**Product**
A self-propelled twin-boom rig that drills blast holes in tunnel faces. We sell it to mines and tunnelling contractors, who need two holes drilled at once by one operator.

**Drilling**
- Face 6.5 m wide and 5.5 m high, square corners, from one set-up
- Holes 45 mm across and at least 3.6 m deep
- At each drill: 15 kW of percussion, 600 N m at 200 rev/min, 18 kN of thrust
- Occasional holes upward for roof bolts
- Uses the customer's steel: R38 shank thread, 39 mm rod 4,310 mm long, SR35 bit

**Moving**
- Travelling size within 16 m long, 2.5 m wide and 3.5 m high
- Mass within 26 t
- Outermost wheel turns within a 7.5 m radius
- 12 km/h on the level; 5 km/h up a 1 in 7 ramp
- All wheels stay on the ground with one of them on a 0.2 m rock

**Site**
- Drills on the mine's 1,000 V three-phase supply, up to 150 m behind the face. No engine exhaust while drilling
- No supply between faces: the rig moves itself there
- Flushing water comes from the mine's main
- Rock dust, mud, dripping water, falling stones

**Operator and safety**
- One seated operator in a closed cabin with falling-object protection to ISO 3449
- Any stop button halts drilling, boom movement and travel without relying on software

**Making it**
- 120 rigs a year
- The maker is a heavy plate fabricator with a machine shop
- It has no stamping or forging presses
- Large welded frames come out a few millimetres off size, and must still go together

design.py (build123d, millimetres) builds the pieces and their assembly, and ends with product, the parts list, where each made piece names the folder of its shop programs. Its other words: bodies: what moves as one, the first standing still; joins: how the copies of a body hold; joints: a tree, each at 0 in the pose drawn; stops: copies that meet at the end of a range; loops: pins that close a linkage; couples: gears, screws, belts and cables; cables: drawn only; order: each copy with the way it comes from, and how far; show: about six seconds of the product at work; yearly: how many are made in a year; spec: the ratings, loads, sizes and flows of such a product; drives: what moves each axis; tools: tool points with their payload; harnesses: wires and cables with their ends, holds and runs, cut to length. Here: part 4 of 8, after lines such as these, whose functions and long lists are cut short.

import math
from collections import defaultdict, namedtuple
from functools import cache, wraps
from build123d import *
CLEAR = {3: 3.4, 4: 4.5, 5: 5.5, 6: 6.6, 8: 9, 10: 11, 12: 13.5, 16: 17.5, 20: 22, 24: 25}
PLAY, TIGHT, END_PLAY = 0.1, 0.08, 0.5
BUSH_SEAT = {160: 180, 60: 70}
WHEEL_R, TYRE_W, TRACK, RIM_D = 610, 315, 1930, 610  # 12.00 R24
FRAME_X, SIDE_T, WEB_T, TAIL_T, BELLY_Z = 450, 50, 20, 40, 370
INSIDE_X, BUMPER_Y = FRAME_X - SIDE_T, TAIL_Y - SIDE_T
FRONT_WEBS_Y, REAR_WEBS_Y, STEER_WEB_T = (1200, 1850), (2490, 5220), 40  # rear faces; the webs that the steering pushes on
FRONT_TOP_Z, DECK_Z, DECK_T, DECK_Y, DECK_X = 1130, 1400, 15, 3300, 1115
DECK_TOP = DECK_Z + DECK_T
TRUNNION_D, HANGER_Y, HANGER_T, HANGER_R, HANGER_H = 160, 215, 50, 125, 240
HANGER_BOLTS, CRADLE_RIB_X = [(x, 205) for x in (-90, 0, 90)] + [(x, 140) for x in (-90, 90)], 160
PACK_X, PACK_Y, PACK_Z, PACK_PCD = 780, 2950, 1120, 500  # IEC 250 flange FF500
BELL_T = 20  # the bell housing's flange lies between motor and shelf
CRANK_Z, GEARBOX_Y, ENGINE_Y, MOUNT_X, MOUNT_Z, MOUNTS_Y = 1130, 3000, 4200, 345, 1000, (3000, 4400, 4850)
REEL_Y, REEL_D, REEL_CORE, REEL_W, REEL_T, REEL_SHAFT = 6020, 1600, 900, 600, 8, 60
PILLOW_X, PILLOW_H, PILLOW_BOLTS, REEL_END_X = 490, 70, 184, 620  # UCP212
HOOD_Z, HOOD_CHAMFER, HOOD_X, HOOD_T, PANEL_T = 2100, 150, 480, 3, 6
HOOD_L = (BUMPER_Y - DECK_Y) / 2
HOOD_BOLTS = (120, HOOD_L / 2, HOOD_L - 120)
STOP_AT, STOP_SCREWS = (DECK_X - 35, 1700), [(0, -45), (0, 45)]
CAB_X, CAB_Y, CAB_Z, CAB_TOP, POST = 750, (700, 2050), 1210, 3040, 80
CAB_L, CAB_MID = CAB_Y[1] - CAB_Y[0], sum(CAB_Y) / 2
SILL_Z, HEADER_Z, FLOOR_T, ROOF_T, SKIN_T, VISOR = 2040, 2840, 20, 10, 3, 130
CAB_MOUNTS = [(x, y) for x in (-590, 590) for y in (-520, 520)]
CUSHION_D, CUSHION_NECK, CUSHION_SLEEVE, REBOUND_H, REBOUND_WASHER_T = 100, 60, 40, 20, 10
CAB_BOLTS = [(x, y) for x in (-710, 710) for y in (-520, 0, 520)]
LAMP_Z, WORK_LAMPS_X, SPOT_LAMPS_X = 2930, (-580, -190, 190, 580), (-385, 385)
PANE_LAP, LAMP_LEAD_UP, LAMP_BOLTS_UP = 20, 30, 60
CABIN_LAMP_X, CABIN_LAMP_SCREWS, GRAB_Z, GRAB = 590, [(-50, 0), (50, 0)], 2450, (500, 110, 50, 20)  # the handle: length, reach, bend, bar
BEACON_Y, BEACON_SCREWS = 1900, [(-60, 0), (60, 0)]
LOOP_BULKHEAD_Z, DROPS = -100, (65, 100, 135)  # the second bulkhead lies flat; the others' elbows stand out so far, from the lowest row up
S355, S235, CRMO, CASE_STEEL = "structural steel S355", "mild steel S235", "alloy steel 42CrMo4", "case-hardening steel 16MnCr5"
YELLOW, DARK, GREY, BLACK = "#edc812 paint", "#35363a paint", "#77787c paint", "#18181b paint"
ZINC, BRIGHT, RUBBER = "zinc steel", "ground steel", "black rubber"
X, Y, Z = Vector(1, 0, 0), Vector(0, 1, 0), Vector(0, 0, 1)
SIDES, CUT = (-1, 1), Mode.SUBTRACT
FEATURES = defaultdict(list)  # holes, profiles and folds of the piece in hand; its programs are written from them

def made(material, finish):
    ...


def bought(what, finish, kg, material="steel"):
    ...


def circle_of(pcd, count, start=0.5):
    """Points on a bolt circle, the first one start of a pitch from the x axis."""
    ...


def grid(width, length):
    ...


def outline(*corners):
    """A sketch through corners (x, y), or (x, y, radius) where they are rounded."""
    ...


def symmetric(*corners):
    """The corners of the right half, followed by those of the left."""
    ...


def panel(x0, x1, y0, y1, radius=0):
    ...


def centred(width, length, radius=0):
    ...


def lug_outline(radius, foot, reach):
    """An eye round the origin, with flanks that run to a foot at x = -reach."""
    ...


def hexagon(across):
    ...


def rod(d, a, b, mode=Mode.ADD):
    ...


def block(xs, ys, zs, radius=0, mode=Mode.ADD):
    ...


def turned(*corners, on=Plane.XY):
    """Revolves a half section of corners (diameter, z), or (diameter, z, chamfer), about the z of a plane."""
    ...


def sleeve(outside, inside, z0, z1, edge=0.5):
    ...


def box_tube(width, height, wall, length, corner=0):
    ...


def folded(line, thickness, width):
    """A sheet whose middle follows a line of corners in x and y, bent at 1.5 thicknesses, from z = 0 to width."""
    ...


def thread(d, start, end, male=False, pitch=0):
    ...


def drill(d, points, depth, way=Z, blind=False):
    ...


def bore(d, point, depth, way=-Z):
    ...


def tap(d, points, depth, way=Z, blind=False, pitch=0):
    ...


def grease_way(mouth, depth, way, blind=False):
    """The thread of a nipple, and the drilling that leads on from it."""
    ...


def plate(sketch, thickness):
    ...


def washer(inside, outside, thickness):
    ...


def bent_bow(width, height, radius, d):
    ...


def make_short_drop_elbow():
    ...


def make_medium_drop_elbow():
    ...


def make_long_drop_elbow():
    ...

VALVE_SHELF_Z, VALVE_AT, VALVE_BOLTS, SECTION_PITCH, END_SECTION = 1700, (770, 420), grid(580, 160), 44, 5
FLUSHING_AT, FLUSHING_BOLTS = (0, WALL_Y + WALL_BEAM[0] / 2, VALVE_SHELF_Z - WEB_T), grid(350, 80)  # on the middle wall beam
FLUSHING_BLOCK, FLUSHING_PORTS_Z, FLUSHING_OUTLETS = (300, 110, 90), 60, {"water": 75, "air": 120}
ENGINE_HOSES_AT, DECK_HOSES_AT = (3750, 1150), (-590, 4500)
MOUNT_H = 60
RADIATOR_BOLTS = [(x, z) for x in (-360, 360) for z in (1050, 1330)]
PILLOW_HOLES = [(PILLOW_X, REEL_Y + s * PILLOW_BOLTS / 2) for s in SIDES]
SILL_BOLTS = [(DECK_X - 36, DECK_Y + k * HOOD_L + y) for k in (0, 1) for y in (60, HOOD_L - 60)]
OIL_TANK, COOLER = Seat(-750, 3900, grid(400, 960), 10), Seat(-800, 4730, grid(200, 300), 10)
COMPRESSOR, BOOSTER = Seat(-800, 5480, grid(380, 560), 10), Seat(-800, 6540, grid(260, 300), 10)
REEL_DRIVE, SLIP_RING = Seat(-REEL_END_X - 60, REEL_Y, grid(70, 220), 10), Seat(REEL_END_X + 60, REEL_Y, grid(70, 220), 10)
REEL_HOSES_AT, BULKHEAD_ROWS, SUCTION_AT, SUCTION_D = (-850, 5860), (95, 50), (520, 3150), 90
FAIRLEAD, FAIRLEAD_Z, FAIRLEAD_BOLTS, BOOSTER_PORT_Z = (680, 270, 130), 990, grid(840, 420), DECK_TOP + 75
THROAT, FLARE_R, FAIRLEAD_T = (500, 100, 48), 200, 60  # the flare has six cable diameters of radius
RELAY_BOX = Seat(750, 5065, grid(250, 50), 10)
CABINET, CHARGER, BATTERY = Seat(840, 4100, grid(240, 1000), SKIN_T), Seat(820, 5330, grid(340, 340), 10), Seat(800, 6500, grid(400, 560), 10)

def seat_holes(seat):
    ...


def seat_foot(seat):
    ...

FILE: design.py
@made(S355, DARK)
def make_cradle_web():
    with BuildPart() as web:
        extrude(panel(-INSIDE_X, INSIDE_X, WHEEL_R + 110, WHEEL_R + 285), 30)
        drill(CLEAR[20], [(x, WHEEL_R + z) for x, z in HANGER_BOLTS], 30)
    return web.part


@made(S355, DARK)
def make_cradle_plate():
    """Ties both webs to the frame's sides; the hangers bear up against it."""
    return plate(centred(2 * INSIDE_X, 2 * HANGER_Y + HANGER_T, 15), WEB_T)


@made(S355, DARK)
def make_cradle_rib():
    """Two of them take the moment of the axle's 59 kN pull, with 120 MPa."""
    half = HANGER_Y + HANGER_T / 2
    return plate(outline(*symmetric((90, 180, 60), (half - 30, 120, 20), (half, 120), (half, HANGER_H - 15), (half - 15, HANGER_H))), WEB_T)


@made(S355, DARK)
def make_axle_hanger():
    with BuildPart() as hanger:
        extrude(lug_outline(HANGER_R, 2 * HANGER_R, HANGER_H), HANGER_T)
        bore(BUSH_SEAT[TRUNNION_D], (0, 0, HANGER_T), HANGER_T)
        tap(20, [(-z, x) for x, z in HANGER_BOLTS], HANGER_T)
        grease_way((HANGER_R, 0, HANGER_T / 2), HANGER_R - BUSH_SEAT[TRUNNION_D] / 2 + 1, -X)
    return hanger.part


@made(S355, DARK)
def make_mount_bracket():
    with BuildPart() as bracket:
        extrude(lug_outline(58, 220, INSIDE_X - MOUNT_X), WEB_T)
        tap(16, [(0, 0)], WEB_T)
    return bracket.part


@made(S355, DARK)
def make_radiator_web():
    with BuildPart() as web:
        extrude(outline(*symmetric((FRAME_X + 20, 435, 15), (FRAME_X + 20, DECK_Z), (300, DECK_Z), (300, 1080, 60))), WEB_T)
        tap(12, RADIATOR_BOLTS, WEB_T)
    return web.part


@made(S355, DARK)
def make_tail_side():
    return plate(outline((REAR_WEBS_Y[1], 450), (REAR_WEBS_Y[1], DECK_Z), (BUMPER_Y, DECK_Z), (BUMPER_Y, 760)), TAIL_T)


@made(S355, DARK)
def make_rear_bumper():
    with BuildPart() as bumper:
        extrude(outline(*symmetric((DECK_X + 7, 740, 40), (DECK_X + 7, DECK_TOP))), SIDE_T)
        extrude(Pos(0, FAIRLEAD_Z) * centred(*FAIRLEAD), SIDE_T, mode=CUT)  # the trailing cable leaves here
        tap(12, [(x, FAIRLEAD_Z + z) for x, z in FAIRLEAD_BOLTS], 24, blind=True)
    return bumper.part


@bought("bellmouth fairlead 500 x 100, flare R200, cast polyamide", "black plastic", 36, "PA6")
def make_cable_fairlead():
    depth = FLARE_R + 15
    with BuildPart() as piece:  # lines the bumper's window
        extrude(Plane.XY.offset(FAIRLEAD_T) * centred(*(size + 2 * FLARE_R + 10 for size in THROAT[:2]), 30), -depth)
        extrude(centred(*THROAT), depth, both=True, mode=CUT)
        for k, radius in ((-1, FLARE_R), (0, 12)):
            fillet(piece.faces().sort_by(Axis.Z)[k].inner_wires()[0].edges(), radius)
        extrude(centred(2 * FAIRLEAD[0], 2 * FAIRLEAD[0]) - centred(FAIRLEAD[0] - 8, FAIRLEAD[1] - 8, FAIRLEAD[2] - 4), -depth, mode=CUT)
        drill(CLEAR[12], FAIRLEAD_BOLTS, FAIRLEAD_T)
        drill(36, [(x, y, FAIRLEAD_T) for x, y in FAIRLEAD_BOLTS], FAIRLEAD_T / 2, -Z)
    return piece.part


@made(S355, DARK)
def make_outrigger():
    return plate(outline((FRAME_X, 1050), (DECK_X - PANEL_T, DECK_Z - 80), (DECK_X - PANEL_T, DECK_Z), (FRAME_X + 20, DECK_Z), (FRAME_X, DECK_Z - 20)), DECK_T)


@made(S355, YELLOW)
def make_tail_skirt():
    return plate(outline((4600, DECK_Z), (4600, 1300, 30), (4950, 640, 80), (BUMPER_Y, 790), (BUMPER_Y, DECK_Z)), PANEL_T)


def deck(s, *seats):
    with BuildPart() as piece:
        block((s * (INSIDE_X + 10), s * DECK_X), (DECK_Y, BUMPER_Y), (0, DECK_T))
        tap(12, [p for seat in seats for p in seat_holes(seat)] + [(s * x, y) for x, y in SILL_BOLTS], DECK_T)
        drill(CLEAR[16], [(s * x, y) for x, y in PILLOW_HOLES], DECK_T)
        if REEL_DRIVE in seats:
            drill(70, [REEL_HOSES_AT], DECK_T)
            drill(160, [DECK_HOSES_AT], DECK_T)
    return piece.part


@made(S355, DARK)
def make_left_deck():
    return deck(-1, OIL_TANK, COOLER, COMPRESSOR, BOOSTER, REEL_DRIVE)


@made(S355, DARK)
def make_right_deck():
    return deck(1, CABINET, RELAY_BOX, CHARGER, BATTERY, SLIP_RING)


@made(S355, DARK)
def make_motor_shelf():
    with BuildPart() as shelf:
        extrude(outline((FRAME_X - PACK_X, -310), (300, -310, 150), (300, 310, 60), (FRAME_X - PACK_X, 310)), WEB_T)
        drill(452, [(0, 0)], WEB_T)
        tap(16, circle_of(PACK_PCD, 8), WEB_T)
        drill(SUCTION_D + 6, [(SUCTION_AT[0] - PACK_X, s * (SUCTION_AT[1] - PACK_Y)) for s in SIDES], WEB_T)
    return shelf.part


@made(S355, DARK)
def make_shelf_gusset():
    top = PACK_Z - BELL_T - WEB_T
    return plate(outline((FRAME_X, 720), (FRAME_X + 30, 720), (930, top - 30), (930, top), (FRAME_X + 20, top), (FRAME_X, top - 20)), DECK_T)


@bought("IEC induction motor 250M V1, 75 kW, 1480 rpm, 1000 V 53 A", YELLOW, 480, "cast iron")
def make_pump_motor():
    with BuildPart() as motor:
        turned((0, -5), (450, -5), (450, 0), (550, 0), (550, 22), (400, 22), (400, 760), (480, 760), (480, 940, 40), (0, 940))
        with Locations(*[Rot(0, 0, 15 * k) * Pos(215, 0, 440) for k in range(24)]):
            Box(40, 8, 640)
        block((-330, -190), (-110, 110), (500, 720), 15)  # terminal box
        drill(CLEAR[16], circle_of(PACK_PCD, 8), 22)
    return motor.part


@bought("pump stack with bell housing and coupling: 100 and 60 cm3 piston pumps, 28 cm3 gear pump, 250 bar", DARK, 135, "cast iron")
def make_pump_stack():
    with BuildPart() as pumps:
        turned((0, -7), (450 + PLAY, -7), (450 + PLAY, 0, 1), (550, 0), (550, -BELL_T), (450, -BELL_T), (450, -BELL_T - 8, 2), (340, -BELL_T - 8),
               (230, -190), (0, -190))
        for half, z in ((115, (-400, -190)), (90, (-560, -400)), (60, (-660, -560))):
            block((-half, half), (-half, half), z, 35)
        drill(CLEAR[16], circle_of(PACK_PCD, 8), BELL_T, -Z)
    return pumps.part


TANK_W, TANK_H, TANK_L, TANK_T = 560, 500, 900, 4  # 250 litres
TANK_FILLER, TANK_HATCH, TANK_FILTER, TANK_BAFFLE, TANK_SIDE_PORT, TANK_PAD_T = 150, 380, 650, 760, 830, 10  # from its rear end
TANK_OUTLETS, TANK_DRAIN, STUB_D, STUB_L, HATCH_D, HATCH_PCD = [(135, 70), (20, 70)], (-120, 32), 76.1, 60, 180, 215


@made(S235, YELLOW)
def make_oil_tank_base():
    with BuildPart() as base:
        extrude(centred(TANK_W + 30, TANK_L + 110, 10), OIL_TANK.foot)
        drill(CLEAR[12], OIL_TANK.bolts, OIL_TANK.foot)
    return base.part


@made(S235, YELLOW)
def make_oil_tank_shell():
    top = TANK_H + TANK_T / 2
    with BuildPart() as shell:
        folded([(TANK_W / 2, 0), (TANK_W / 2, TANK_H), (-TANK_W / 2, TANK_H), (-TANK_W / 2, 0)], TANK_T, TANK_L)
        drill(50, [(0, top, TANK_FILLER)], TANK_T, -Y)
        drill(104, [(0, top, TANK_FILTER)], TANK_T, -Y)
        drill(HATCH_D, [(0, top, TANK_HATCH)], TANK_T, -Y)
        drill(28, [((TANK_W + TANK_T) / 2, TANK_OUTLETS[0][1], TANK_SIDE_PORT)], TANK_T, -X)  # to the steering pump
    return shell.part


@made(S235, YELLOW)
def make_oil_tank_pad():
    with BuildPart() as pad:  # welded on all round, so that no screw hole opens into the tank
        extrude(panel(-130, 130, -TANK_FILTER - 95, 55 - TANK_FILLER, 30), TANK_PAD_T)
        for y, d, screw, pcd, count in ((TANK_FILLER, 50, 5, 72, 2), (TANK_HATCH, HATCH_D, 8, HATCH_PCD, 6), (TANK_FILTER, 104, 8, 150, 2)):
            drill(d, [(0, -y)], TANK_PAD_T)
            tap(screw, [(u, v - y) for u, v in circle_of(pcd, count, 0)], TANK_PAD_T)
    return pad.part


def tank_end_outline():
    return outline(*symmetric((TANK_W / 2 + 1, 0), (TANK_W / 2 + 1, TANK_H + 1, 9)))


@made(S235, YELLOW)
def make_oil_tank_end():
    return plate(tank_end_outline(), TANK_T)


@made(S235, YELLOW)
def make_oil_tank_outlet_end():
    with BuildPart() as end:
        extrude(tank_end_outline(), TANK_T)
        drill(70, TANK_OUTLETS, TANK_T)
        drill(28, [TANK_DRAIN], TANK_T)
    return end.part


@made(S235, YELLOW)
def make_oil_tank_baffle():
    """Stands between return and suction; the tank drains through its cut corners."""
    half = (TANK_W - TANK_T) / 2
    return plate(outline(*symmetric((half - 60, 0), (half, 60), (half, 280))), TANK_T)


@made(S235, YELLOW)
def make_suction_stub():
    with BuildPart() as stub:  # for a DN76 hose, in which a pump stack's 278 l/min run at 1 m/s
        rod(STUB_D, (0, 0, 0), (0, 0, STUB_L))
        Hole(STUB_D / 2 - 3)
        FEATURES["section"] = {"type": "tube", "d": STUB_D, "wall": 3}
    return stub.part


@bought("tank cleaning cover 240 with bonded NBR gasket", "aluminium", 1.2, "aluminium")
def make_cleaning_cover():
    with BuildPart() as cover:
        turned((0, 0), (240, 0), (240, 12, 2), (0, 12))
        drill(CLEAR[8], circle_of(HATCH_PCD, 6, 0), 12)
    return cover.part


@bought("tank-top return filter 16 micron with level and temperature switch, 24 V", DARK, 4, "aluminium")
def make_return_filter():
    with BuildPart() as piece:
        turned((0, -330), (100, -330, 10), (100, 0), (175, 0), (175, 12), (120, 12), (120, 85, 8), (0, 85))
        drill(CLEAR[8], circle_of(150, 2, 0), 12)
    return piece.part


@bought("shell-and-tube oil cooler, water cooled, 60 kW", GREY, 38)
def make_oil_cooler():
    with BuildPart() as cooler:
        seat_foot(COOLER)
        block((-50, 50), (-130, 130), (0, 80))
        turned((0, -300), (190, -300, 25), (190, -240), (160, -240), (160, 240), (190, 240), (190, 300, 25), (0, 300), on=Plane((0, 0, 130), z_dir=Y))
    return cooler.part


@bought("hydraulically driven screw compressor 12 l/s, 7 bar, with receiver and oil-mist lubricator", GREY, 110)
def make_compressor():
    with BuildPart() as piece:
        seat_foot(COMPRESSOR)
        turned((0, -270), (280, -270, 50), (280, 270, 50), (0, 270), on=Plane((0, 0, 145), z_dir=Y))
        block((-110, 110), (-220, 60), (250, 480), 30)
        rod(130, (0, 50, 380), (0, 240, 380))
    return piece.part


@bought("hydraulically driven water booster pump, 200 l/min, 15 bar", GREY, 55, "stainless steel")
def make_water_pump():
    with BuildPart() as piece:
        seat_foot(BOOSTER)
        turned((0, 5), (220, 5), (220, 130, 10), (160, 130), (160, 400), (210, 400), (210, 440), (120, 460), (120, 600, 10), (0, 600))
        rod(70, (0, -190, 75), (0, 190, 75))
    return piece.part


@bought("valve bank: 11 spring-centred proportional sections with port reliefs (telescope 110 bar, extension 105), three gear flow meters, "
        "relief valve, cartridge valves for carrier, brakes and reel, CAN, 24 V 3.5 A, 250 bar", DARK, 62)
def make_valve_bank():
    with BuildPart() as bank:
        block((-305, 305), (-100, 100), (0, 12), 8)
        block((-270, 270), (-70, 70), (0, 130), 5)
        for k in range(-END_SECTION, END_SECTION + 1):
            rod(36, (SECTION_PITCH * k, -125, 60), (SECTION_PITCH * k, 125, 60))
        for k in (VALVE_SECTIONS[use] for use in ("feed", "telescope", "extension")):  # flow meters
            rod(40, (SECTION_PITCH * k, -110, 105), (SECTION_PITCH * k, 0, 105))
        drill(CLEAR[10], VALVE_BOLTS, 12)
    return bank.part


@bought("flushing valve block: for each of two drills a solenoid valve DN20 for water, 25 bar, and one DN8 for air, 10 bar; CAN, 24 V 1 A", DARK, 12, "brass")
def make_flushing_valves():
    width, depth, height = FLUSHING_BLOCK
    with BuildPart() as valves:
        extrude(centred(width + 80, depth, 8), 10)
        extrude(centred(width, depth, 5), height)
        drill(CLEAR[10], FLUSHING_BOLTS, 10)
    return valves.part


# ---------------------------------------------------------------- Cable reel

PILLOW = "pillow block UCP212, shaft 60, 70 high, bolts 184 apart"
# The reel winds in with 1,200 N m. Pulled harder it turns back through the motor's relief valve, at any speed: the cable never feels more
# than 3.2 kN. While cable is out, one cam of the limit switch holds tramming to 3 km/h; the other stops it with three turns left on the core.
REEL_MOTOR = "hydraulic bevel gear motor, not self-locking, hollow shaft 60, 1200 N m, with a cross-port relief valve that slips at 1500 N m"
COLLECTOR = "slip ring collector, 3 + PE, 1000 V 160 A, bore 60, with a geared two-cam limit switch"
COLLAR_L, DRIVE_COLLAR_L, CROSS_PIN_D, REEL_ENTRY, REEL_ENTRY_D = 22, 40, 16, 240, 80
CABLE_D, SHAFT_ENTRY_D, CLEAT_R, CLEAT_BOLTS, COLLECTOR_H = 33, 36, 385, (-35, 35), 300
CROSS_PIN_X, REEL_HAND_HOLES = REEL_DRIVE.x + 50 + DRIVE_COLLAR_L / 2, circle_of(560, 8)


@made(S355, YELLOW)
def make_reel_flange():
    with BuildPart() as flange:
        rod(REEL_D, (0, 0, 0), (0, 0, REEL_T))
        drill(REEL_SHAFT + 0.4, [(0, 0)], REEL_T)
        drill(150, REEL_HAND_HOLES, REEL_T)
        drill(230, circle_of(1250, 10), REEL_T)
        drill(CLEAR[10], [(CLEAT_R, y) for y in CLEAT_BOLTS], REEL_T)
    return flange.part


@made(S235, YELLOW)
def make_reel_core():
    with BuildPart() as core:
        rod(REEL_CORE, (0, 0, 0), (0, 0, REEL_W))
        Hole(REEL_CORE / 2 - TANK_T)
        rod(REEL_ENTRY_D, (0, 0, REEL_W / 2 + REEL_ENTRY), (REEL_CORE, 0, REEL_W / 2 + REEL_ENTRY), CUT)  # for the cable's inner end
    return core.part


@made(S355, YELLOW)
def make_reel_hub():
    with BuildPart() as piece:  # fills the shaft from a flange to its bearing
        rod(75, (0, 0, 0), (0, 0, PILLOW_X - 22 - COLLAR_L - END_PLAY - REEL_W / 2 - REEL_T))
        Hole(75 / 2 - 6)
        FEATURES["section"] = {"type": "tube", "d": 75, "wall": 6}
    return piece.part


@made(S355, YELLOW)
def make_reel_shaft():
    with BuildPart() as shaft:  # the cable's cores pass along its bore to the slip rings
        rod(REEL_SHAFT, (0, 0, -REEL_END_X - 110), (0, 0, REEL_END_X + 110))
        Hole(REEL_SHAFT / 2 - 10)
        drill(SHAFT_ENTRY_D, [(REEL_SHAFT / 2, 0, REEL_ENTRY)], REEL_SHAFT / 2, -X)
        drill(CROSS_PIN_D, [(0, REEL_SHAFT / 2, CROSS_PIN_X)], REEL_SHAFT, -Y)
        FEATURES["section"] = {"type": "tube", "d": REEL_SHAFT, "wall": 10}
    return shaft.part


@bought("trailing cable 3 x 35 + 3 x 6, 1000 V, 33 mm, 200 m", RUBBER, 420, "copper and rubber")
def make_trailing_cable():
    turns, layers, d = 18, 4, CABLE_D
    top, edge = REEL_CORE / 2 + (layers - 0.4) * d, (REEL_W - turns * d) / 2
    ribs = [(top + rise * d, edge + (k + along) * d) for k in range(turns) for rise, along in ((0, 0), (0.4, 0.3), (0.4, 0.7))]
    with BuildPart() as coil:
        revolve(Plane.XZ * outline((REEL_CORE / 2, edge), *ribs, (top, REEL_W - edge), (REEL_CORE / 2, REEL_W - edge)), Axis.Z)
    return coil.part


@bought("two-bolt cable cleat with rubber liner for 30 to 35 mm, on a foot tapped M10, holds 5 kN along the cable", "aluminium", 0.9, "aluminium")
def make_cable_cleat():
    axis = REEL_W / 2 - REEL_ENTRY
    with BuildPart() as cleat:  # takes the pull at the cable's inner end
        extrude(Plane.YZ * outline(*symmetric((50, 0), (50, axis + 12), (25, axis + 28))), 30, both=True)
        rod(CABLE_D, (-30, 0, axis), (30, 0, axis), CUT)
        tap(10, [(0, y) for y in CLEAT_BOLTS], 25, blind=True)
    return cleat.part


def cable_bush(hole, inside, length):
    with BuildPart() as piece:
        turned((inside, -length, 1), (hole + 0.4, -length, 1), (hole + 0.4, 0), (hole + 12, 0), (hole + 12, 4, 1), (inside, 4, 3))
    return piece.part


@bought("rubber cable bush for an 80 mm hole", RUBBER, 0.04, "rubber NBR")
def make_core_bush():
    return cable_bush(REEL_ENTRY_D, 60, TANK_T + END_PLAY)


@bought("rubber cable bush for a 36 mm hole", RUBBER, 0.01, "rubber NBR")
def make_shaft_bush():
    return cable_bush(SHAFT_ENTRY_D, 30, 22)


def shaft_hub(z0, z1, pinned=False):
    """The turning part of a unit on the reel's shaft, with a collar for its set screw or its cross pin."""
    collar = DRIVE_COLLAR_L if pinned else COLLAR_L
    with BuildPart() as ring:
        turned((REEL_SHAFT + PLAY, z0 - collar), (84, z0 - collar), (84, z1), (REEL_SHAFT + PLAY, z1))
        if pinned:
            drill(CROSS_PIN_D, [(0, 42, z0 - collar / 2)], 84, -Y)
        else:
            tap(10, [(0, 42, z0 - collar / 2)], 14, -Y)
    return ring.part


@bought("grooved pin ISO 8740 16 x 80", BRIGHT, 0.125)
def make_cross_pin():
    with BuildPart() as piece:  # passes the reel motor's 1,200 N m with 100 MPa of shear
        turned((0, -40), (CROSS_PIN_D, -40, 1), (CROSS_PIN_D, 40, 1), (0, 40))
    return piece.part


@bought(PILLOW, "green paint", 4, "cast iron")
def make_pillow_block():
    with BuildPart() as housing:
        block((-35, 35), (-120, 120), (0, 25), 10)
        rod(136, (-22, 0, PILLOW_H), (22, 0, PILLOW_H))
        rod(84 + PLAY, (-40, 0, PILLOW_H), (40, 0, PILLOW_H), CUT)
        rod(110 + PLAY, (-13 - PLAY, 0, PILLOW_H), (13 + PLAY, 0, PILLOW_H), CUT)
        drill(20, [(0, s * PILLOW_BOLTS / 2) for s in SIDES], 25)
    return housing.part


@bought(PILLOW, BRIGHT, 0.7)
def make_pillow_ring():
    with BuildPart() as insert:  # its ball race locates the reel along the shaft
        add(shaft_hub(-22, 22))
        rod(110, (0, 0, -13), (0, 0, 13))
        rod(REEL_SHAFT + PLAY, (0, 0, -13), (0, 0, 13), CUT)
    return insert.part


def reel_unit(seat, height):
    seat_foot(seat)
    extrude(Plane.YZ * panel(-85, 85, 5, height, 30), 50, both=True)
    rod(84 + PLAY, (-60, 0, PILLOW_H), (60, 0, PILLOW_H), CUT)


@bought(REEL_MOTOR, DARK, 32, "cast iron")
def make_reel_motor():
    with BuildPart() as motor:
        reel_unit(REEL_DRIVE, 240)
        rod(90, (0, 0, 180), (0, -240, 180))
    return motor.part


@bought(REEL_MOTOR, BRIGHT, 3)
def make_reel_motor_hub():
    return shaft_hub(-50, 50, pinned=True)


@bought(COLLECTOR, GREY, 12)
def make_slip_ring_case():
    with BuildPart() as case:
        reel_unit(SLIP_RING, COLLECTOR_H)
    return case.part


@bought(COLLECTOR, YELLOW, 0.8, "aluminium")
def make_reel_limit_switch():
    with BuildPart() as switch:
        block((-40, 40), (-50, 50), (COLLECTOR_H, COLLECTOR_H + 70), 8)
    return switch.part


@bought(COLLECTOR, "brass", 3, "brass")
def make_slip_ring_rotor():
    return shaft_hub(-50, 50)


# ---------------------------------------------------------------- Hoods

RAIL_L, SILL, SILL_T, HOOD_UNDER = HOOD_L - 1.5 * PANEL_T, 60, 8, HOOD_Z - HOOD_T
RAIL_BOLTS = [y - PANEL_T for y in HOOD_BOLTS]
# Flaps open without tools on the main switch, the battery switch, the oil tank, the lubricator and the engine
FLAP, FLAP_LAP, FLAP_T, FLAP_GAP, KNUCKLE_Z = (720, 400), 15, 2, 0.3, 11
DOOR_FLAP_AT, TOP_FLAP_AT, ENGINE_FLAP_Y = (1250, 1710), (740, 620), 1320  # along a hood and up; out and along; along
KNUCKLE_X, CATCH_X = -FLAP[0] / 2 - FLAP_LAP - 10, FLAP[0] / 2 + FLAP_LAP + 22
REEL_GUARD_BOLTS = [(s * 530, z) for s in SIDES for z in (1540, 1980)]
REAR_LAMPS_X, REAR_LAMP_Z = (720, 940), 1820


def hood_panel_outline():
    return outline((HOOD_X - 50, DECK_TOP), (DECK_X, DECK_TOP), (DECK_X, HOOD_UNDER - HOOD_CHAMFER - 2, 10), (DECK_X - HOOD_CHAMFER - 2, HOOD_UNDER, 10),
                   (HOOD_X - 50, HOOD_UNDER))


@made(S355, YELLOW)
def make_hood_end():
    with BuildPart() as end:
        extrude(hood_panel_outline(), PANEL_T)
        tap(8, [(x, z) for x, z in REEL_GUARD_BOLTS if x > 0], PANEL_T)
        lamp_holes(REAR_LAMPS_X, REAR_LAMP_Z)
        drill(80, [(-BOOSTER.x, BOOSTER_PORT_Z)], PANEL_T)  # for the water hose on the left; on the right it vents the batteries
    return end.part


@made(S355, YELLOW)
def make_hood_rib():
    with BuildPart() as rib:
        extrude(hood_panel_outline(), PANEL_T)
        extrude(panel(HOOD_X + 10, DECK_X - 70, DECK_Z - 100, HOOD_UNDER - 110, 80), PANEL_T, mode=CUT)
        tap(5, [Vector(STOP_AT) + Vector(p) for p in STOP_SCREWS], PANEL_T)
    return rib.part


@made(S355, YELLOW)
def make_hood_rail():
    with BuildPart() as rail:
        extrude(panel(-45, 45, 0, RAIL_L), 10)
        tap(8, [(x, y) for x in (-25, 25) for y in RAIL_BOLTS], 10)
    return rail.part


@made(S235, YELLOW)
def make_hood_sill():
    with BuildPart() as sill:  # both legs carry both kinds of hole, so that one piece serves all four places
        extrude(outline((0, 0), (SILL, 0), (SILL, SILL_T), (SILL_T, SILL_T), (SILL_T, SILL), (0, SILL)), RAIL_L)
        for across, way in ((X, Y), (Y, X)):
            tap(8, [across * 36 + Z * y for y in RAIL_BOLTS], SILL_T, way)
            drill(CLEAR[12], [across * (DECK_X - x) + Z * (y - DECK_Y - PANEL_T) for x, y in SILL_BOLTS[:2]], SILL_T, way)
        FEATURES["section"] = {"type": "angle", "w": SILL, "h": SILL, "wall": SILL_T}
    return sill.part


def louvres(plane, count, rows):
    with BuildSketch(plane) as slots:
        with GridLocations(560, 40, count, rows):
            SlotOverall(400, 16)
    extrude(slots.sketch, 2 * HOOD_T, both=True, mode=CUT)


def hood_shell():
    x, z = DECK_X + HOOD_T / 2, HOOD_Z - HOOD_T / 2
    folded([(x, DECK_TOP + 4), (x, z - HOOD_CHAMFER), (x - HOOD_CHAMFER, z), (HOOD_X + 2, z)], HOOD_T, HOOD_L - 4)
    drill(CLEAR[8] + 1, [(DECK_X, DECK_TOP + 36, y - 2) for y in HOOD_BOLTS], HOOD_T, X)
    drill(CLEAR[8] + 1, [(HOOD_X + 25, HOOD_UNDER, y - 2) for y in HOOD_BOLTS], HOOD_T, Y)


def flap_opening(plane):
    extrude(plane * centred(*FLAP, 20), 2 * HOOD_T, both=True, mode=CUT)


@made(S235, YELLOW)
def make_side_hood():
    with BuildPart() as hood:
        hood_shell()
        louvres(Plane((DECK_X, 1740, HOOD_L - 400), x_dir=Z, z_dir=X), 1, 6)
        flap_opening(Plane((DECK_X, DOOR_FLAP_AT[1], HOOD_L - 2 - DOOR_FLAP_AT[0]), x_dir=Z, z_dir=X))
    return hood.part


@made(S235, YELLOW)
def make_tank_hood():
    with BuildPart() as hood:
        hood_shell()
        louvres(Plane((DECK_X, 1740, HOOD_L / 2 - 2), x_dir=Z, z_dir=X), 3, 6)
        flap_opening(Plane((TOP_FLAP_AT[0], HOOD_Z, TOP_FLAP_AT[1] - 2), x_dir=Z, z_dir=Y))
    return hood.part


@made(S235, YELLOW)
def make_hood_flap():
    with BuildPart() as flap:
        extrude(centred(FLAP[0] + 2 * FLAP_LAP, FLAP[1] + 2 * FLAP_LAP, 15), FLAP_T)
        louvres(Plane.XY, 1, 6)
        extrude(Pos(FLAP[0] / 2 - 50, 0) * centred(32, 110, 15), FLAP_T, mode=CUT)  # hand hole
    return flap.part


FLAP_HINGE, FLAP_CATCH = "weld-on torque hinge 300 long, 25 N m", "weld-on turn catch with spring detent"


@bought(FLAP_HINGE, YELLOW, 0.5)
def make_flap_hinge_base():
    with BuildPart() as base:
        block((-40, -12), (-150, 150), (0, 3))
        rod(7.9, (0, -150, KNUCKLE_Z), (0, 150, KNUCKLE_Z))
        for s in SIDES:
            block((-14, 0), (s * 100, s * 150), (0, KNUCKLE_Z - 2))
            rod(16, (0, s * 100, KNUCKLE_Z), (0, s * 150, KNUCKLE_Z))
    return base.part


@bought(FLAP_HINGE, YELLOW, 0.4)
def make_flap_hinge_leaf():
    half, under = 100 - PLAY, FLAP_GAP + FLAP_T
    with BuildPart() as leaf:
        block((0, 45), (-half, half), (under, under + 3))
        rod(16, (0, -half, KNUCKLE_Z), (0, half, KNUCKLE_Z))
        rod(8, (0, -half, KNUCKLE_Z), (0, half, KNUCKLE_Z), CUT)
    return leaf.part


@bought(FLAP_CATCH, BLACK, 0.03)
def make_flap_catch_base():
    with BuildPart() as base:
        turned((0, 0), (30, 0), (30, FLAP_GAP + FLAP_T), (9.9, FLAP_GAP + FLAP_T), (9.9, 12.1), (16, 12.1), (16, 15, 1), (0, 15))
    return base.part


@bought(FLAP_CATCH, BLACK, 0.09)
def make_flap_catch():
    with BuildPart() as wing:
        block((-42, 20), (-11, 11), (FLAP_GAP + FLAP_T + PLAY, 12), 8)
        Hole(5)
    return wing.part


@made(S235, YELLOW)
def make_reel_guard():
    low, face = DECK_TOP + 4, HOOD_T / 2
    with BuildPart() as guard:  # closes the tail between the hoods, where the reel's flanges pass the bumper
        folded(symmetric((-560, face), (-470, face), (-425, face + 45)), HOOD_T, HOOD_UNDER - low)
        drill(CLEAR[8] + 1, [(x, 0, z - low) for x, z in REEL_GUARD_BOLTS], HOOD_T, Y)
    return guard.part


@made(S235, YELLOW)
def make_engine_hood():
    with BuildPart() as hood:
        extrude(panel(2 - HOOD_X, HOOD_X - 2, 2, HOOD_L + 100, 10), HOOD_T)
        drill(CLEAR[8] + 1, [(s * (HOOD_X - 25), y) for s in SIDES for y in HOOD_BOLTS], HOOD_T)
        louvres(Plane((0, 500, 0)), 1, 14)
        flap_opening(Plane((0, ENGINE_FLAP_Y, 0), x_dir=Y, z_dir=Z))
    return hood.part


# ---------------------------------------------------------------- Cabin

DOOR_W = 690
QUARTER_W, CAB_OPENING = CAB_L - 3 * POST - DOOR_W, 2 * (CAB_X - POST)
MID_POST_Y = CAB_Y[0] + 1.5 * POST + DOOR_W
CAB_FLOOR_Z, CEILING_Z, SKIN_TOP, FASCIA_Z, PANE_T = CAB_Z + FLOOR_T, CAB_TOP - ROOF_T, SILL_Z - 55, HEADER_Z + 30, 8
SEAT_Y, SEAT_BOLTS, CONSOLE_Y, CONSOLE_H, CONSOLE_BOLTS = 1520, grid(300, 300), 960, 660, grid(240, 120)
FLOOR_GLANDS = [(32, 0, CONSOLE_Y + 80), (20, -75, CONSOLE_Y)]  # thread and place
LAMP_BOLTS, WIPER_AT, BEACON_POST_H = (-40, 40), (0, LAMP_Z), 250


def cabin_tube(length):
    with BuildPart() as tube:
        box_tube(POST, POST, 5, length)
        drill(6, [(0, POST / 2, length / 2)], 5, -Y)  # vent
    return tube.part


@made(S355, DARK)
def make_cabin_floor():
    with BuildPart() as floor:
        extrude(centred(2 * CAB_X, CAB_L, 10), FLOOR_T)
        drill(CLEAR[16], CAB_BOLTS, FLOOR_T)
        drill(CUSHION_NECK, CAB_MOUNTS, FLOOR_T)
        tap(10, [(x, SEAT_Y - CAB_MID + y) for x, y in SEAT_BOLTS], FLOOR_T)
        for size, x, y in FLOOR_GLANDS:
            tap(size, [(x, y - CAB_MID)], FLOOR_T, pitch=1.5)
    return floor.part


@bought("load cushion of a two-piece captive cab mount, 100 x 60, bonded to its steel sleeve for M24", RUBBER, 1.1, "steel and rubber")
def make_cabin_cushion():
    neck, top = MOUNT_H + FLOOR_T, MOUNT_H + FLOOR_T + REBOUND_H
    with BuildPart() as cushion:
        turned((CLEAR[24], 0), (CUSHION_D, 0), (CUSHION_D, MOUNT_H, 4), (CUSHION_NECK, MOUNT_H), (CUSHION_NECK, neck), (CUSHION_SLEEVE, neck),
               (CUSHION_SLEEVE, top), (CLEAR[24], top))
    return cushion.part


@bought("rebound cushion of a two-piece captive cab mount, 100 x 20", RUBBER, 0.15, "rubber NR")
def make_rebound_cushion():
    with BuildPart() as cushion:
        sleeve(CUSHION_D, CUSHION_SLEEVE, 0, REBOUND_H, 3)
    return cushion.part


@made(S355, ZINC)
def make_rebound_washer():
    """The mount's bolt clamps it on the sleeve. It cannot pass the floor's hole, so steel holds the cabin down without any rubber:
    a push of the rig's whole weight at the roof pulls a bolt with 175 kN, and its thread in the deck bears 300."""
    return washer(CLEAR[24], CUSHION_D, REBOUND_WASHER_T)


@made(S355, BLACK)
def make_cabin_base():
    with BuildPart() as base:
        extrude(centred(2 * CAB_X, CAB_L, 10), WEB_T)
        extrude(centred(2 * CAB_X - 200, CAB_L - 200, 30), WEB_T, mode=CUT)
        tap(16, CAB_BOLTS, WEB_T)
    return base.part


@made(S355, BLACK)
def make_cabin_post():
    return cabin_tube(CEILING_Z - CAB_FLOOR_Z - WEB_T)


@made(S355, BLACK)
def make_cabin_cross_rail():
    return cabin_tube(CAB_OPENING)


@made(S355, BLACK)
def make_cabin_side_rail():
    return cabin_tube(DOOR_W)


@made(S355, BLACK)
def make_cabin_quarter_rail():
    return cabin_tube(QUARTER_W)


@made(S355, BLACK)
def make_cabin_roof():
    with BuildPart() as roof:
        extrude(panel(-CAB_X - 15, CAB_X + 15, CAB_Y[0] - VISOR, CAB_Y[1] + 15, 20), ROOF_T)
        tap(6, [(x, BEACON_Y + y) for x, y in BEACON_SCREWS], ROOF_T)
        drill(28, [(0, BEACON_Y)], ROOF_T)
    return roof.part


@made(S355, BLACK)
def make_lamp_fascia():
    with BuildPart() as fascia:
        extrude(panel(-CAB_X, CAB_X, FASCIA_Z, CEILING_Z), PANEL_T)
        lamp_holes((*WORK_LAMPS_X, *SPOT_LAMPS_X, WIPER_AT[0]), LAMP_Z)
    return fascia.part


@made(S355, BLACK)
def make_rear_fascia():
    return plate(panel(-CAB_X, CAB_X, FASCIA_Z, CEILING_Z), PANEL_T)


@made(S355, BLACK)
def make_side_fascia():
    front = CAB_Y[0] - VISOR + 15
    return plate(outline((front, CEILING_Z), (front, LAMP_Z, 20), (CAB_Y[0] - 30, FASCIA_Z, 20), (CAB_Y[1] + PANEL_T, FASCIA_Z),
                         (CAB_Y[1] + PANEL_T, CEILING_Z)), PANEL_T)


def skin(opening):
    return plate(panel(-opening / 2 - 30, opening / 2 + 30, CAB_FLOOR_Z + 3, SKIN_TOP, 5), SKIN_T)


@made(S235, YELLOW)
def make_cabin_end_skin():
    return skin(CAB_OPENING)


@made(S235, YELLOW)
def make_cabin_side_skin():
    return skin(DOOR_W)


@made(S235, YELLOW)
def make_cabin_quarter_skin():
    return skin(QUARTER_W)


def pane(width, thickness, height=HEADER_Z - SILL_Z):
    return plate(centred(width + 2 * PANE_LAP, height + 2 * PANE_LAP, 25), thickness)


@bought("laminated windscreen 1380 x 840 x 22", "clear", 63, "glass")
def make_windscreen():
    return pane(CAB_OPENING, 22)


@bought("toughened pane 1380 x 840 x 8", "clear", 23, "glass")
def make_rear_pane():
    return pane(CAB_OPENING, PANE_T)


@bought("toughened pane 730 x 840 x 8", "clear", 12, "glass")
def make_side_pane():
    return pane(DOOR_W, PANE_T)


@bought("toughened pane 460 x 840 x 8", "clear", 7.7, "glass")
def make_quarter_pane():
    return pane(QUARTER_W, PANE_T)


DOOR_WINDOW, DOOR_LAP, LATCH_AT, DOOR_HINGES_Z = (560, 700), 15, (45 - DOOR_W / 2, 1850), (1450, 2650)
WINDOW_Z, LATCH_SQUARE = (SILL_Z + HEADER_Z) / 2, 8


@bought("toughened pane 600 x 740 x 8", "clear", 8.9, "glass")
def make_door_pane():
    return pane(DOOR_WINDOW[0], PANE_T, DOOR_WINDOW[1])

@made(S355, YELLOW)
def make_cabin_door():
    with BuildPart() as door:
        extrude(panel(-DOOR_W / 2 - DOOR_LAP, DOOR_W / 2 + DOOR_LAP, CAB_FLOOR_Z + 3, HEADER_Z + 20, 10), PANEL_T)
        extrude(Pos(0, WINDOW_Z) * centred(*DOOR_WINDOW, 40), PANEL_T, mode=CUT)
        tap(20, [LATCH_AT], PANEL_T, pitch=1.5)
    return door.part


DOOR_HINGE, DOOR_LATCH = "weld-on hinge 20 x 120 with fixed pin", "quarter-turn door latch with T handle and detent, M20 x 1.5"


@bought(DOOR_HINGE, BLACK, 0.16)
def make_hinge_pin_half():
    with BuildPart() as half:
        turned((0, -60), (20, -60, 4), (20, 0), (11.9, 0), (11.9, 35), (0, 35))
        block((0, 14), (-5, 5), (-56, -1))
    return half.part


@bought(DOOR_HINGE, YELLOW, 0.12)
def make_hinge_socket_half():
    with BuildPart() as half:
        block((0, 7), (-20, -7), (1, 56))
        turned((12, 0.1), (20, 0.1), (20, 60, 4), (0, 60), (0, 36), (12, 36))
    return half.part


@bought(DOOR_LATCH, "chrome", 0.06, "zinc")
def make_latch_body():
    with BuildPart() as body:
        turned((12.1, -20), (20, -20), (20, 0), (12.1, 0))
        extrude(hexagon(27), 6)
        Hole(6.05)
        thread(20, (0, 0, 0), (0, 0, -20), male=True, pitch=1.5)
    return body.part


@bought(DOOR_LATCH, BLACK, 0.15, "zinc")
def make_latch_handle():
    behind = -(PANEL_T + 1 + POST + 0.2)
    with BuildPart() as handle:
        rod(12, (0, 0, behind), (0, 0, 22))
        block((-8, 8), (-45, 45), (14, 26), 6)
        extrude(Plane.XY.offset(behind) * centred(LATCH_SQUARE, LATCH_SQUARE), END_PLAY - PANEL_T)
        tap(6, [(0, 0, behind + END_PLAY - PANEL_T)], 32, blind=True)
    return handle.part


@made(S355, ZINC)
def make_latch_tongue():
    with BuildPart() as tongue:  # its tail is the lever that opens the door from inside
        extrude(panel(-70, 100, -14, 14, 8), PANEL_T)
        extrude(centred(LATCH_SQUARE + 0.2, LATCH_SQUARE + 0.2), PANEL_T, mode=CUT)
    return tongue.part


@bought("suspension seat with belt and seat switch", "black plastic", 38)
def make_seat():
    with BuildPart() as seat:
        block((-170, 170), (-170, 170), (0, 10), 15)
        block((-115, 115), (-125, 125), (0, 480), 30)
        extrude(Plane.YZ * outline((-260, 470, 30), (250, 470, 40), (350, 1150, 40), (250, 1160, 40), (160, 590, 40), (-260, 590, 50)), 245, both=True)
        drill(CLEAR[10], SEAT_BOLTS, 10)
    return seat.part


@made(S355, DARK)
def make_console_post():
    return cabin_tube(CONSOLE_H)


@made(S355, DARK)
def make_console_plate():
    with BuildPart() as piece:
        extrude(centred(300, 170, 15), PANEL_T)
        drill(CLEAR[8], CONSOLE_BOLTS, PANEL_T)
    return piece.part


@bought("operator panel with colour display, two joysticks for drilling and tramming, brake switch, stop button and lamp outputs, CAN, 24 V",
        "black plastic", 9, "aluminium")
def make_operator_panel():
    with BuildPart() as piece:
        block((-380, 380), (-110, 110), (0, 70), 30)
        extrude(Plane.YZ * outline((-100, 60), (-30, 60), (-85, 200, 8), (-115, 190, 8)), 170, both=True)
        for s in SIDES:
            turned((0, 60), (70, 60), (70, 80), (24, 120), (42, 150), (42, 215, 10), (0, 215), on=Plane((s * 290, 20, 0)))
        turned((0, 60), (24, 60), (24, 88), (40, 88), (40, 104, 4), (0, 104), on=Plane((0, 60, 0)))
        tap(8, CONSOLE_BOLTS, 16, blind=True)
    return piece.part


def lamp_bracket():
    block((-52, 52), (20, 72), (0, 4), 6)
    drill(CLEAR[6], [(x, LAMP_BOLTS_UP) for x in LAMP_BOLTS], 4)


def lamp_holes(places, z):
    """Each lamp's two threads, and the hole for its plug."""
    tap(6, [(x + dx, z + LAMP_BOLTS_UP) for x in places for dx in LAMP_BOLTS], PANEL_T)
    drill(28, [(x, z + LAMP_LEAD_UP) for x in places], PANEL_T)


def rear_lamp(width):
    with BuildPart() as lamp:  # it stays behind the bumper's face
        block((-width / 2, width / 2), (-42, 45), (0, 42), 14)
        fillet(lamp.edges().group_by(Axis.Z)[-1], 6)
        lamp_bracket()
    return lamp.part


@bought("LED reversing and tramming lamp 24 V 36 W, with Deutsch DT socket, IP69K", "#f1f3f6 plastic", 0.7, "aluminium")
def make_reversing_lamp():
    return rear_lamp(200)


@bought("LED tail and brake lamp 24 V, 3 and 9 W, with Deutsch DT socket, IP69K", "#c0281e plastic", 0.4, "polycarbonate")
def make_tail_lamp():
    return rear_lamp(160)


@bought("low amber LED beacon 24 V 10 W, with Deutsch DT socket, IP69K", "#f08a12 plastic", 0.6, "polycarbonate")
def make_beacon():
    with BuildPart() as beacon:
        turned((0, 0), (140, 0), (140, 4, 1), (100, 4), (90, 100, 12), (0, 100))
        drill(CLEAR[6], BEACON_SCREWS, 4)
    return beacon.part


@bought("LED cabin lamp 24 V 5 W, with leads to loop through", "#f1f3f6 plastic", 0.15, "polycarbonate")
def make_cabin_lamp():
    with BuildPart() as lamp:
        turned((0, 0), (70, 0), (70, 45, 14), (0, 45))
        extrude(centred(120, 30, 10), 4)
        drill(CLEAR[5], CABIN_LAMP_SCREWS, 4)
    return lamp.part


@made(S355, BLACK)
def make_cabin_lamp_pad():
    with BuildPart() as pad:
        extrude(centred(130, 50, 8), ROOF_T)
        tap(5, CABIN_LAMP_SCREWS, ROOF_T)
    return pad.part


@made(S235, GREY)
def make_grab_handle():
    return bent_bow(*GRAB)


@bought("LED work lamp 24 V 60 W, with Deutsch DT socket, IP69K", "#f1f3f6 plastic", 1.4, "aluminium")
def make_work_lamp():
    with BuildPart() as lamp:
        lamp_bracket()
        block((-88, 88), (-38, 38), (0, 85), 14)
        with Locations((0, 0, 85)), GridLocations(32, 32, 5, 2):
            Cone(4, 14, 10, align=(Align.CENTER, Align.CENTER, Align.MAX), mode=CUT)
    return lamp.part


@bought("LED spot lamp 24 V 24 W, with Deutsch DT socket, IP69K", "#f1f3f6 plastic", 0.6, "aluminium")
def make_spot_lamp():
    with BuildPart() as lamp:
        lamp_bracket()
        turned((0, 0), (76, 0), (76, 85, 3), (64, 85), (20, 75), (0, 75))
    return lamp.part


@bought("wiper motor 24 V 30 W with arm and blade", BLACK, 2)
def make_screen_wiper():
    with BuildPart() as wiper:
        lamp_bracket()
        block((-70, 70), (-45, 40), (0, 60), 10)
        rod(10, (40, -30, 40), (330, -400, 28))
        rod(12, (200, -200, 24), (440, -570, 24))
    return wiper.part


@made(S355, BLACK)
def make_beacon_post():
    with BuildPart() as post:
        extrude(outline(*symmetric((30, 0), (30, BEACON_POST_H - 40, 10), (55, BEACON_POST_H - 20, 5), (55, BEACON_POST_H))), WEB_T)
        tap(12, [(0, BEACON_POST_H, WEB_T / 2)], 24, -Y, blind=True)
    return post.part


@bought("survey prism on an M12 stud, for aligning the rig in the tunnel", "aluminium", 0.6, "aluminium")
def make_survey_prism():
    with BuildPart() as prism:
        turned((0, -18), (12, -18), (12, 0), (40, 0), (40, 45), (80, 45), (80, 100, 10), (0, 100))
        thread(12, (0, 0, 0), (0, 0, -18), male=True)
    return prism.part


# ---------------------------------------------------------------- Electrics
# The cabinet has its own frame: x toward the tail, y up from the deck, z outward from its back.

CABINET_L, CABINET_H, CABINET_D, CABINET_LIP = 1200, 600, 320, 32
COVER_SCREWS_X, COVER_BARS_Y, COVER_BAR, JAMB_W = (-540, -180, 180, 540), (14, CABINET_H - 14), (16, 8), 20
JAMB_GAP = 0.5  # at each end, to the shell's lips
COVER_SCREWS = [(x, y) for x in COVER_SCREWS_X for y in COVER_BARS_Y]
CABINET_SEAL = (10, COVER_BAR[1])  # as fitted: the cover stops on its two bars and squeezes the 12 mm foam by a third
CHASSIS_Z, SWITCH_FOOT, TERMINAL_Z = SKIN_T + PANEL_T, 5, 45
Switch = namedtuple("Switch", "x y length width depth")  # each lies with its line side toward the tail
MAIN_BREAKER, FEEDER_BREAKER = Switch(330, 440, 165, 140, 90), Switch(380, 250, 90, 72, 75)
CONTACTORS = [Switch(-250, y, 200, 110, 130) for y in (505, 355)]
REAR_GLANDS = {"mains": (MAIN_BREAKER.y, 50), "charger": (FEEDER_BREAKER.y, 20), "supply": (160, 20)}  # height and thread
FRONT_GLANDS = {"left motor": (CONTACTORS[0].y, 32), "right motor": (CONTACTORS[1].y, 32), "stops": (220, 20), "oil": (160, 20), "trunk": (100, 20)}
GLAND_BORE = {20: 10, 32: 20, 50: 32}
BOARD_AT, BOARD_SIZE, BOARD_HOLES, BOARD_T, STANDOFF_H = (-200, 160), (130, 90), grid(118, 78), 1.6, 20
BOARD_TERMINALS = {"J1": (58, 0, 90), "J2": (-20, 38, 180), "J3": (20, 38, 180), "J4": (-58, 22, 270), "J5": (-58, 6, 270), "J6": (-58, -16, 270)}
BRIDGE_H, BRIDGE_T, EARTH_AT, STUD_COLLAR = 26, 10, (470, 325), 8


def switch_screws(switch):
    return [(switch.x, switch.y + s * (switch.width / 2 + 8)) for s in SIDES]


@made(S235, GREY)
def make_cabinet_shell():
    half = SKIN_T / 2
    front, top = CABINET_D - half, CABINET_H - half
    with BuildPart() as shell:
        folded([(front, CABINET_H - CABINET_LIP), (front, top), (half, top), (half, half), (front, half), (front, CABINET_LIP)], SKIN_T, CABINET_L)
        drill(CLEAR[12], [(CABINET_D / 2 + x, 0, CABINET_L / 2 + z) for x, z in CABINET.bolts], SKIN_T, Y)
    return shell.part


def cabinet_end(glands):
    with BuildPart() as end:
        extrude(panel(0, CABINET_D, 0, CABINET_H, 2.5 * SKIN_T), SKIN_T)
        for height, size in glands.values():
            drill(size + 0.5, [(CHASSIS_Z + TERMINAL_Z, height)], SKIN_T)
    return end.part


@made(S235, GREY)
def make_cabinet_front_end():
    return cabinet_end(FRONT_GLANDS)


@made(S235, GREY)
def make_cabinet_rear_end():
    return cabinet_end(REAR_GLANDS)


@made(S235, GREY)
def make_cabinet_jamb():
    return plate(centred(JAMB_W, CABINET_H - 2 * (CABINET_LIP + JAMB_GAP)), SKIN_T)


@made(S235, GREY)
def make_cover_bar():
    with BuildPart() as bar:
        extrude(centred(CABINET_L, COVER_BAR[0]), COVER_BAR[1])
        tap(6, [(x, 0) for x in COVER_SCREWS_X], COVER_BAR[1])
    return bar.part


@bought("self-adhesive EPDM foam strip 10 x 12, 3.5 m", RUBBER, 0.07, "EPDM foam")
def make_cabinet_seal():
    (width, thickness), length, height = CABINET_SEAL, CABINET_L - 2 * JAMB_W, CABINET_H - 2 * CABINET_LIP
    with BuildPart() as seal:
        extrude(centred(length + 2 * width, height + 2 * width), thickness)
        extrude(centred(length, height), thickness, mode=CUT)
    return seal.part


@made(S235, GREY)
def make_cabinet_cover():
    with BuildPart() as cover:
        extrude(panel(-CABINET_L / 2 - SKIN_T, CABINET_L / 2 + SKIN_T, 4, CABINET_H - 4, 8), SKIN_T)
        drill(CLEAR[6], COVER_SCREWS, SKIN_T)
        drill(32.5, [MAIN_BREAKER[:2]], SKIN_T)
    return cover.part


@made(S235, GREY)
def make_cabinet_chassis():
    with BuildPart() as chassis:
        extrude(panel(-520, 520, 60, CABINET_H - 15, 8), PANEL_T)
        tap(5, [p for switch in (MAIN_BREAKER, FEEDER_BREAKER, *CONTACTORS) for p in switch_screws(switch)], PANEL_T)
        tap(3, [Vector(BOARD_AT) + Vector(p) for p in BOARD_HOLES], PANEL_T)
        tap(8, [EARTH_AT], PANEL_T)
    return chassis.part


def switchgear(switch):
    """A moulded case on two feet, with three poles and an earth terminal at each end."""
    x, y = switch.length / 2, switch.width / 2
    with BuildPart() as case:
        block((-12, 12), (-y - 16, y + 16), (0, SWITCH_FOOT), 3)
        block((-x, x), (-y, y), (0, switch.depth), 3)
        block((-x / 3, x / 3), (-y / 4, y / 4), (0, switch.depth + 14), 3)
        with Locations((0, 0, switch.depth)), GridLocations(switch.length - 24, switch.width / 4, 2, 4):
            Hole(5, 12)
        drill(CLEAR[5], [(0, s * (y + 8)) for s in SIDES], SWITCH_FOOT)
    return case.part


@bought("moulded-case circuit breaker 125 A 1000 V with earth-fault and phase-order release, earth terminals, rotary drive and extension shaft",
        "grey plastic", 2.6, "PA6-GF30")
def make_main_breaker():
    with BuildPart() as breaker:
        add(switchgear(MAIN_BREAKER))
        block((-4, 4), (-4, 4), (MAIN_BREAKER.depth, CABINET_D + 4 - CHASSIS_Z))
    return breaker.part


@bought("door-coupling rotary handle M32, lockable, IP65; it holds the cover shut while it is on", "#c0281e plastic", 0.2, "PA6-GF30")
def make_isolator_handle():
    with BuildPart() as handle:
        turned((0, -22), (32, -22), (32, 0), (76, 0), (76, 14, 3), (0, 14))
        block((-45, 45), (-9, 9), (14, 40), 6)
        block((-4.2, 4.2), (-4.2, 4.2), (-22, -4), mode=CUT)
        thread(32, (0, 0, 0), (0, 0, -22), male=True, pitch=1.5)
    return handle.part


@bought("circuit breaker 6 A 1000 V, three poles, earth terminal", "grey plastic", 0.6, "PA6-GF30")
def make_feeder_breaker():
    return switchgear(FEEDER_BREAKER)


@bought("contactor 75 kW at 1000 V with overload relay 55 A, coil 24 V DC 12 W, earth terminal", "grey plastic", 3.5, "PA6-GF30")
def make_contactor():
    return switchgear(CONTACTORS[0])


@bought("earth stud M8 with captive nut", "brass", 0.03, "brass")
def make_earth_stud():
    with BuildPart() as stud:
        extrude(hexagon(17), 10)
        rod(8, (0, 0, 0.5 - PANEL_T), (0, 0, 24))
        thread(8, (0, 0, 0), (0, 0, 0.5 - PANEL_T), male=True)
    return stud.part


@bought("weld-on earth stud M8 x 16 with collar and nut", "copper", 0.015)
def make_weld_stud():
    with BuildPart() as stud:
        turned((0, 0), (16, 0), (16, STUD_COLLAR), (8, STUD_COLLAR), (8, STUD_COLLAR + 16, 0.8), (0, STUD_COLLAR + 16))
    return stud.part


@made("FR4", "green plastic")
def make_control_board():
    with BuildPart() as board:
        extrude(centred(*BOARD_SIZE), BOARD_T)
        drill(3.2, BOARD_HOLES, BOARD_T)
    return board.part


@bought("board pillar M3 x 20, male and female", "brass", 0.004, "brass")
def make_board_pillar():
    with BuildPart() as pillar:
        extrude(hexagon(5.5), STANDOFF_H)
        rod(3, (0, 0, 0), (0, 0, -5))
        thread(3, (0, 0, 0), (0, 0, -5), male=True)
        tap(3, [(0, 0, STANDOFF_H)], 8, -Z, blind=True)
    return pillar.part


def gland(size):
    with BuildPart() as piece:
        turned((0, -11), (size, -11), (size, 0), (size + 4, 0), (size + 4, size, size / 6), (0, size))
        extrude(hexagon(size + 6), size / 3)
        Hole(GLAND_BORE[size] / 2)
        thread(size, (0, 0, 0), (0, 0, -11), male=True, pitch=1.5)
    return piece.part


def gland_nut(size):
    with BuildPart() as nut:
        extrude(hexagon(size + 6), 5)
        tap(size, [(0, 0)], 5, pitch=1.5)
    return nut.part


@bought("mining gland M20 x 1.5 for 10 mm cable", "nickel", 0.04, "brass")
def make_small_gland():
    return gland(20)


@bought("mining gland M32 x 1.5 for 20 mm cable", "nickel", 0.11, "brass")
def make_medium_gland():
    return gland(32)


@bought("mining gland M50 x 1.5 for 32 mm cable", "nickel", 0.36, "brass")
def make_large_gland():
    return gland(50)


@bought("gland nut M20 x 1.5", "nickel", 0.01, "brass")
def make_small_gland_nut():
    return gland_nut(20)


@bought("gland nut M32 x 1.5", "nickel", 0.02, "brass")
def make_medium_gland_nut():
    return gland_nut(32)


@bought("gland nut M50 x 1.5", "nickel", 0.03, "brass")
def make_large_gland_nut():
    return gland_nut(50)


@bought("transformer 8 kVA 1000 V with 24 V 60 A charger and a terminal box", GREY, 95)
def make_charger():
    with BuildPart() as charger:
        seat_foot(CHARGER)
        block((-145, 145), (-190, 190), (0, 380), 12)
        with Locations((0, 0, 380)), GridLocations(0, 30, 1, 11):
            Box(250, 12, 30, mode=CUT)
    return charger.part


@bought("sealed 24 V distribution box: two force-guided stop relays 40 A in series, coils 2.4 W each, a CAN module with three lamp outputs "
        "and two switch inputs, and fuses of 20, 20, 10, 7.5 and 5 A", GREY, 3, "aluminium")
def make_stop_relay_box():
    with BuildPart() as box:
        seat_foot(RELAY_BOX)
        block((-100, 100), (-45, 45), (0, 185), 8)
        block((-103, 103), (-48, 48), (185, 200), 10)
    return box.part


@bought("battery case with two 12 V 125 Ah lead-acid batteries, isolator, 300 A starter fuse and 63 A fuse", "black plastic", 78, "PP and lead")
def make_battery_case():
    with BuildPart() as case:
        seat_foot(BATTERY)
        block((-180, 180), (-260, 260), (0, 250), 15)
        turned((0, 0), (60, 0), (60, 20), (24, 20), (24, 45, 4), (0, 45), on=Plane((180, 0, 150), z_dir=X))
    return case.part


@bought("mushroom stop button in a metal box, latching, 1 NC, 24 V 6 A, two cable entries", "#c0281e plastic", 0.35, "aluminium")
def make_stop_button():
    with BuildPart() as button:
        block((-30, 30), (-52, 52), (0, 4), 6)
        block((-30, 30), (-36, 36), (0, 52), 6)
        turned((0, 50), (28, 50), (28, 70), (40, 70), (40, 86, 5), (0, 86))
        drill(CLEAR[5], STOP_SCREWS, 4)
    return button.part


@made(S235, DARK)
def make_tie_bridge():
    with BuildPart() as bridge:
        extrude(outline(*symmetric((28, 0), (28, BRIDGE_H, 8))), BRIDGE_T)
        extrude(panel(-15, 15, 8, 18, 4), BRIDGE_T, mode=CUT)
    return bridge.part


# ---------------------------------------------------------------- Fitting: places, bodies, joins and order

PLACES, BODIES = defaultdict(list), defaultdict(list, {"front frame": []})
GROUPS, JOINS, JOINTS, STOPS, LOOPS, COUPLES, DRIVES, TOOLS, CABLES, HARNESSES = ([] for _ in range(10))
BRIDGES, CLAMPS, EARTHS, ELBOWS = (defaultdict(list) for _ in range(4))
FLOOR_HOLDS, LAMPS = [], {}
DROP_ELBOWS = list(zip((make_short_drop_elbow, make_medium_drop_elbow, make_long_drop_elbow), DROPS))


def point(frame, p=(0, 0, 0)):
    return (frame * Pos(Vector(p))).position


def heading(frame, way):
    return point(frame, way) - point(frame)


def copies(maker, *size):
    name = f"{maker.__name__.removeprefix('make_').capitalize()} M{size[0]}x{size[1]}" if size else maker.piece
    return [place * maker(*size) for place in PLACES[name]]
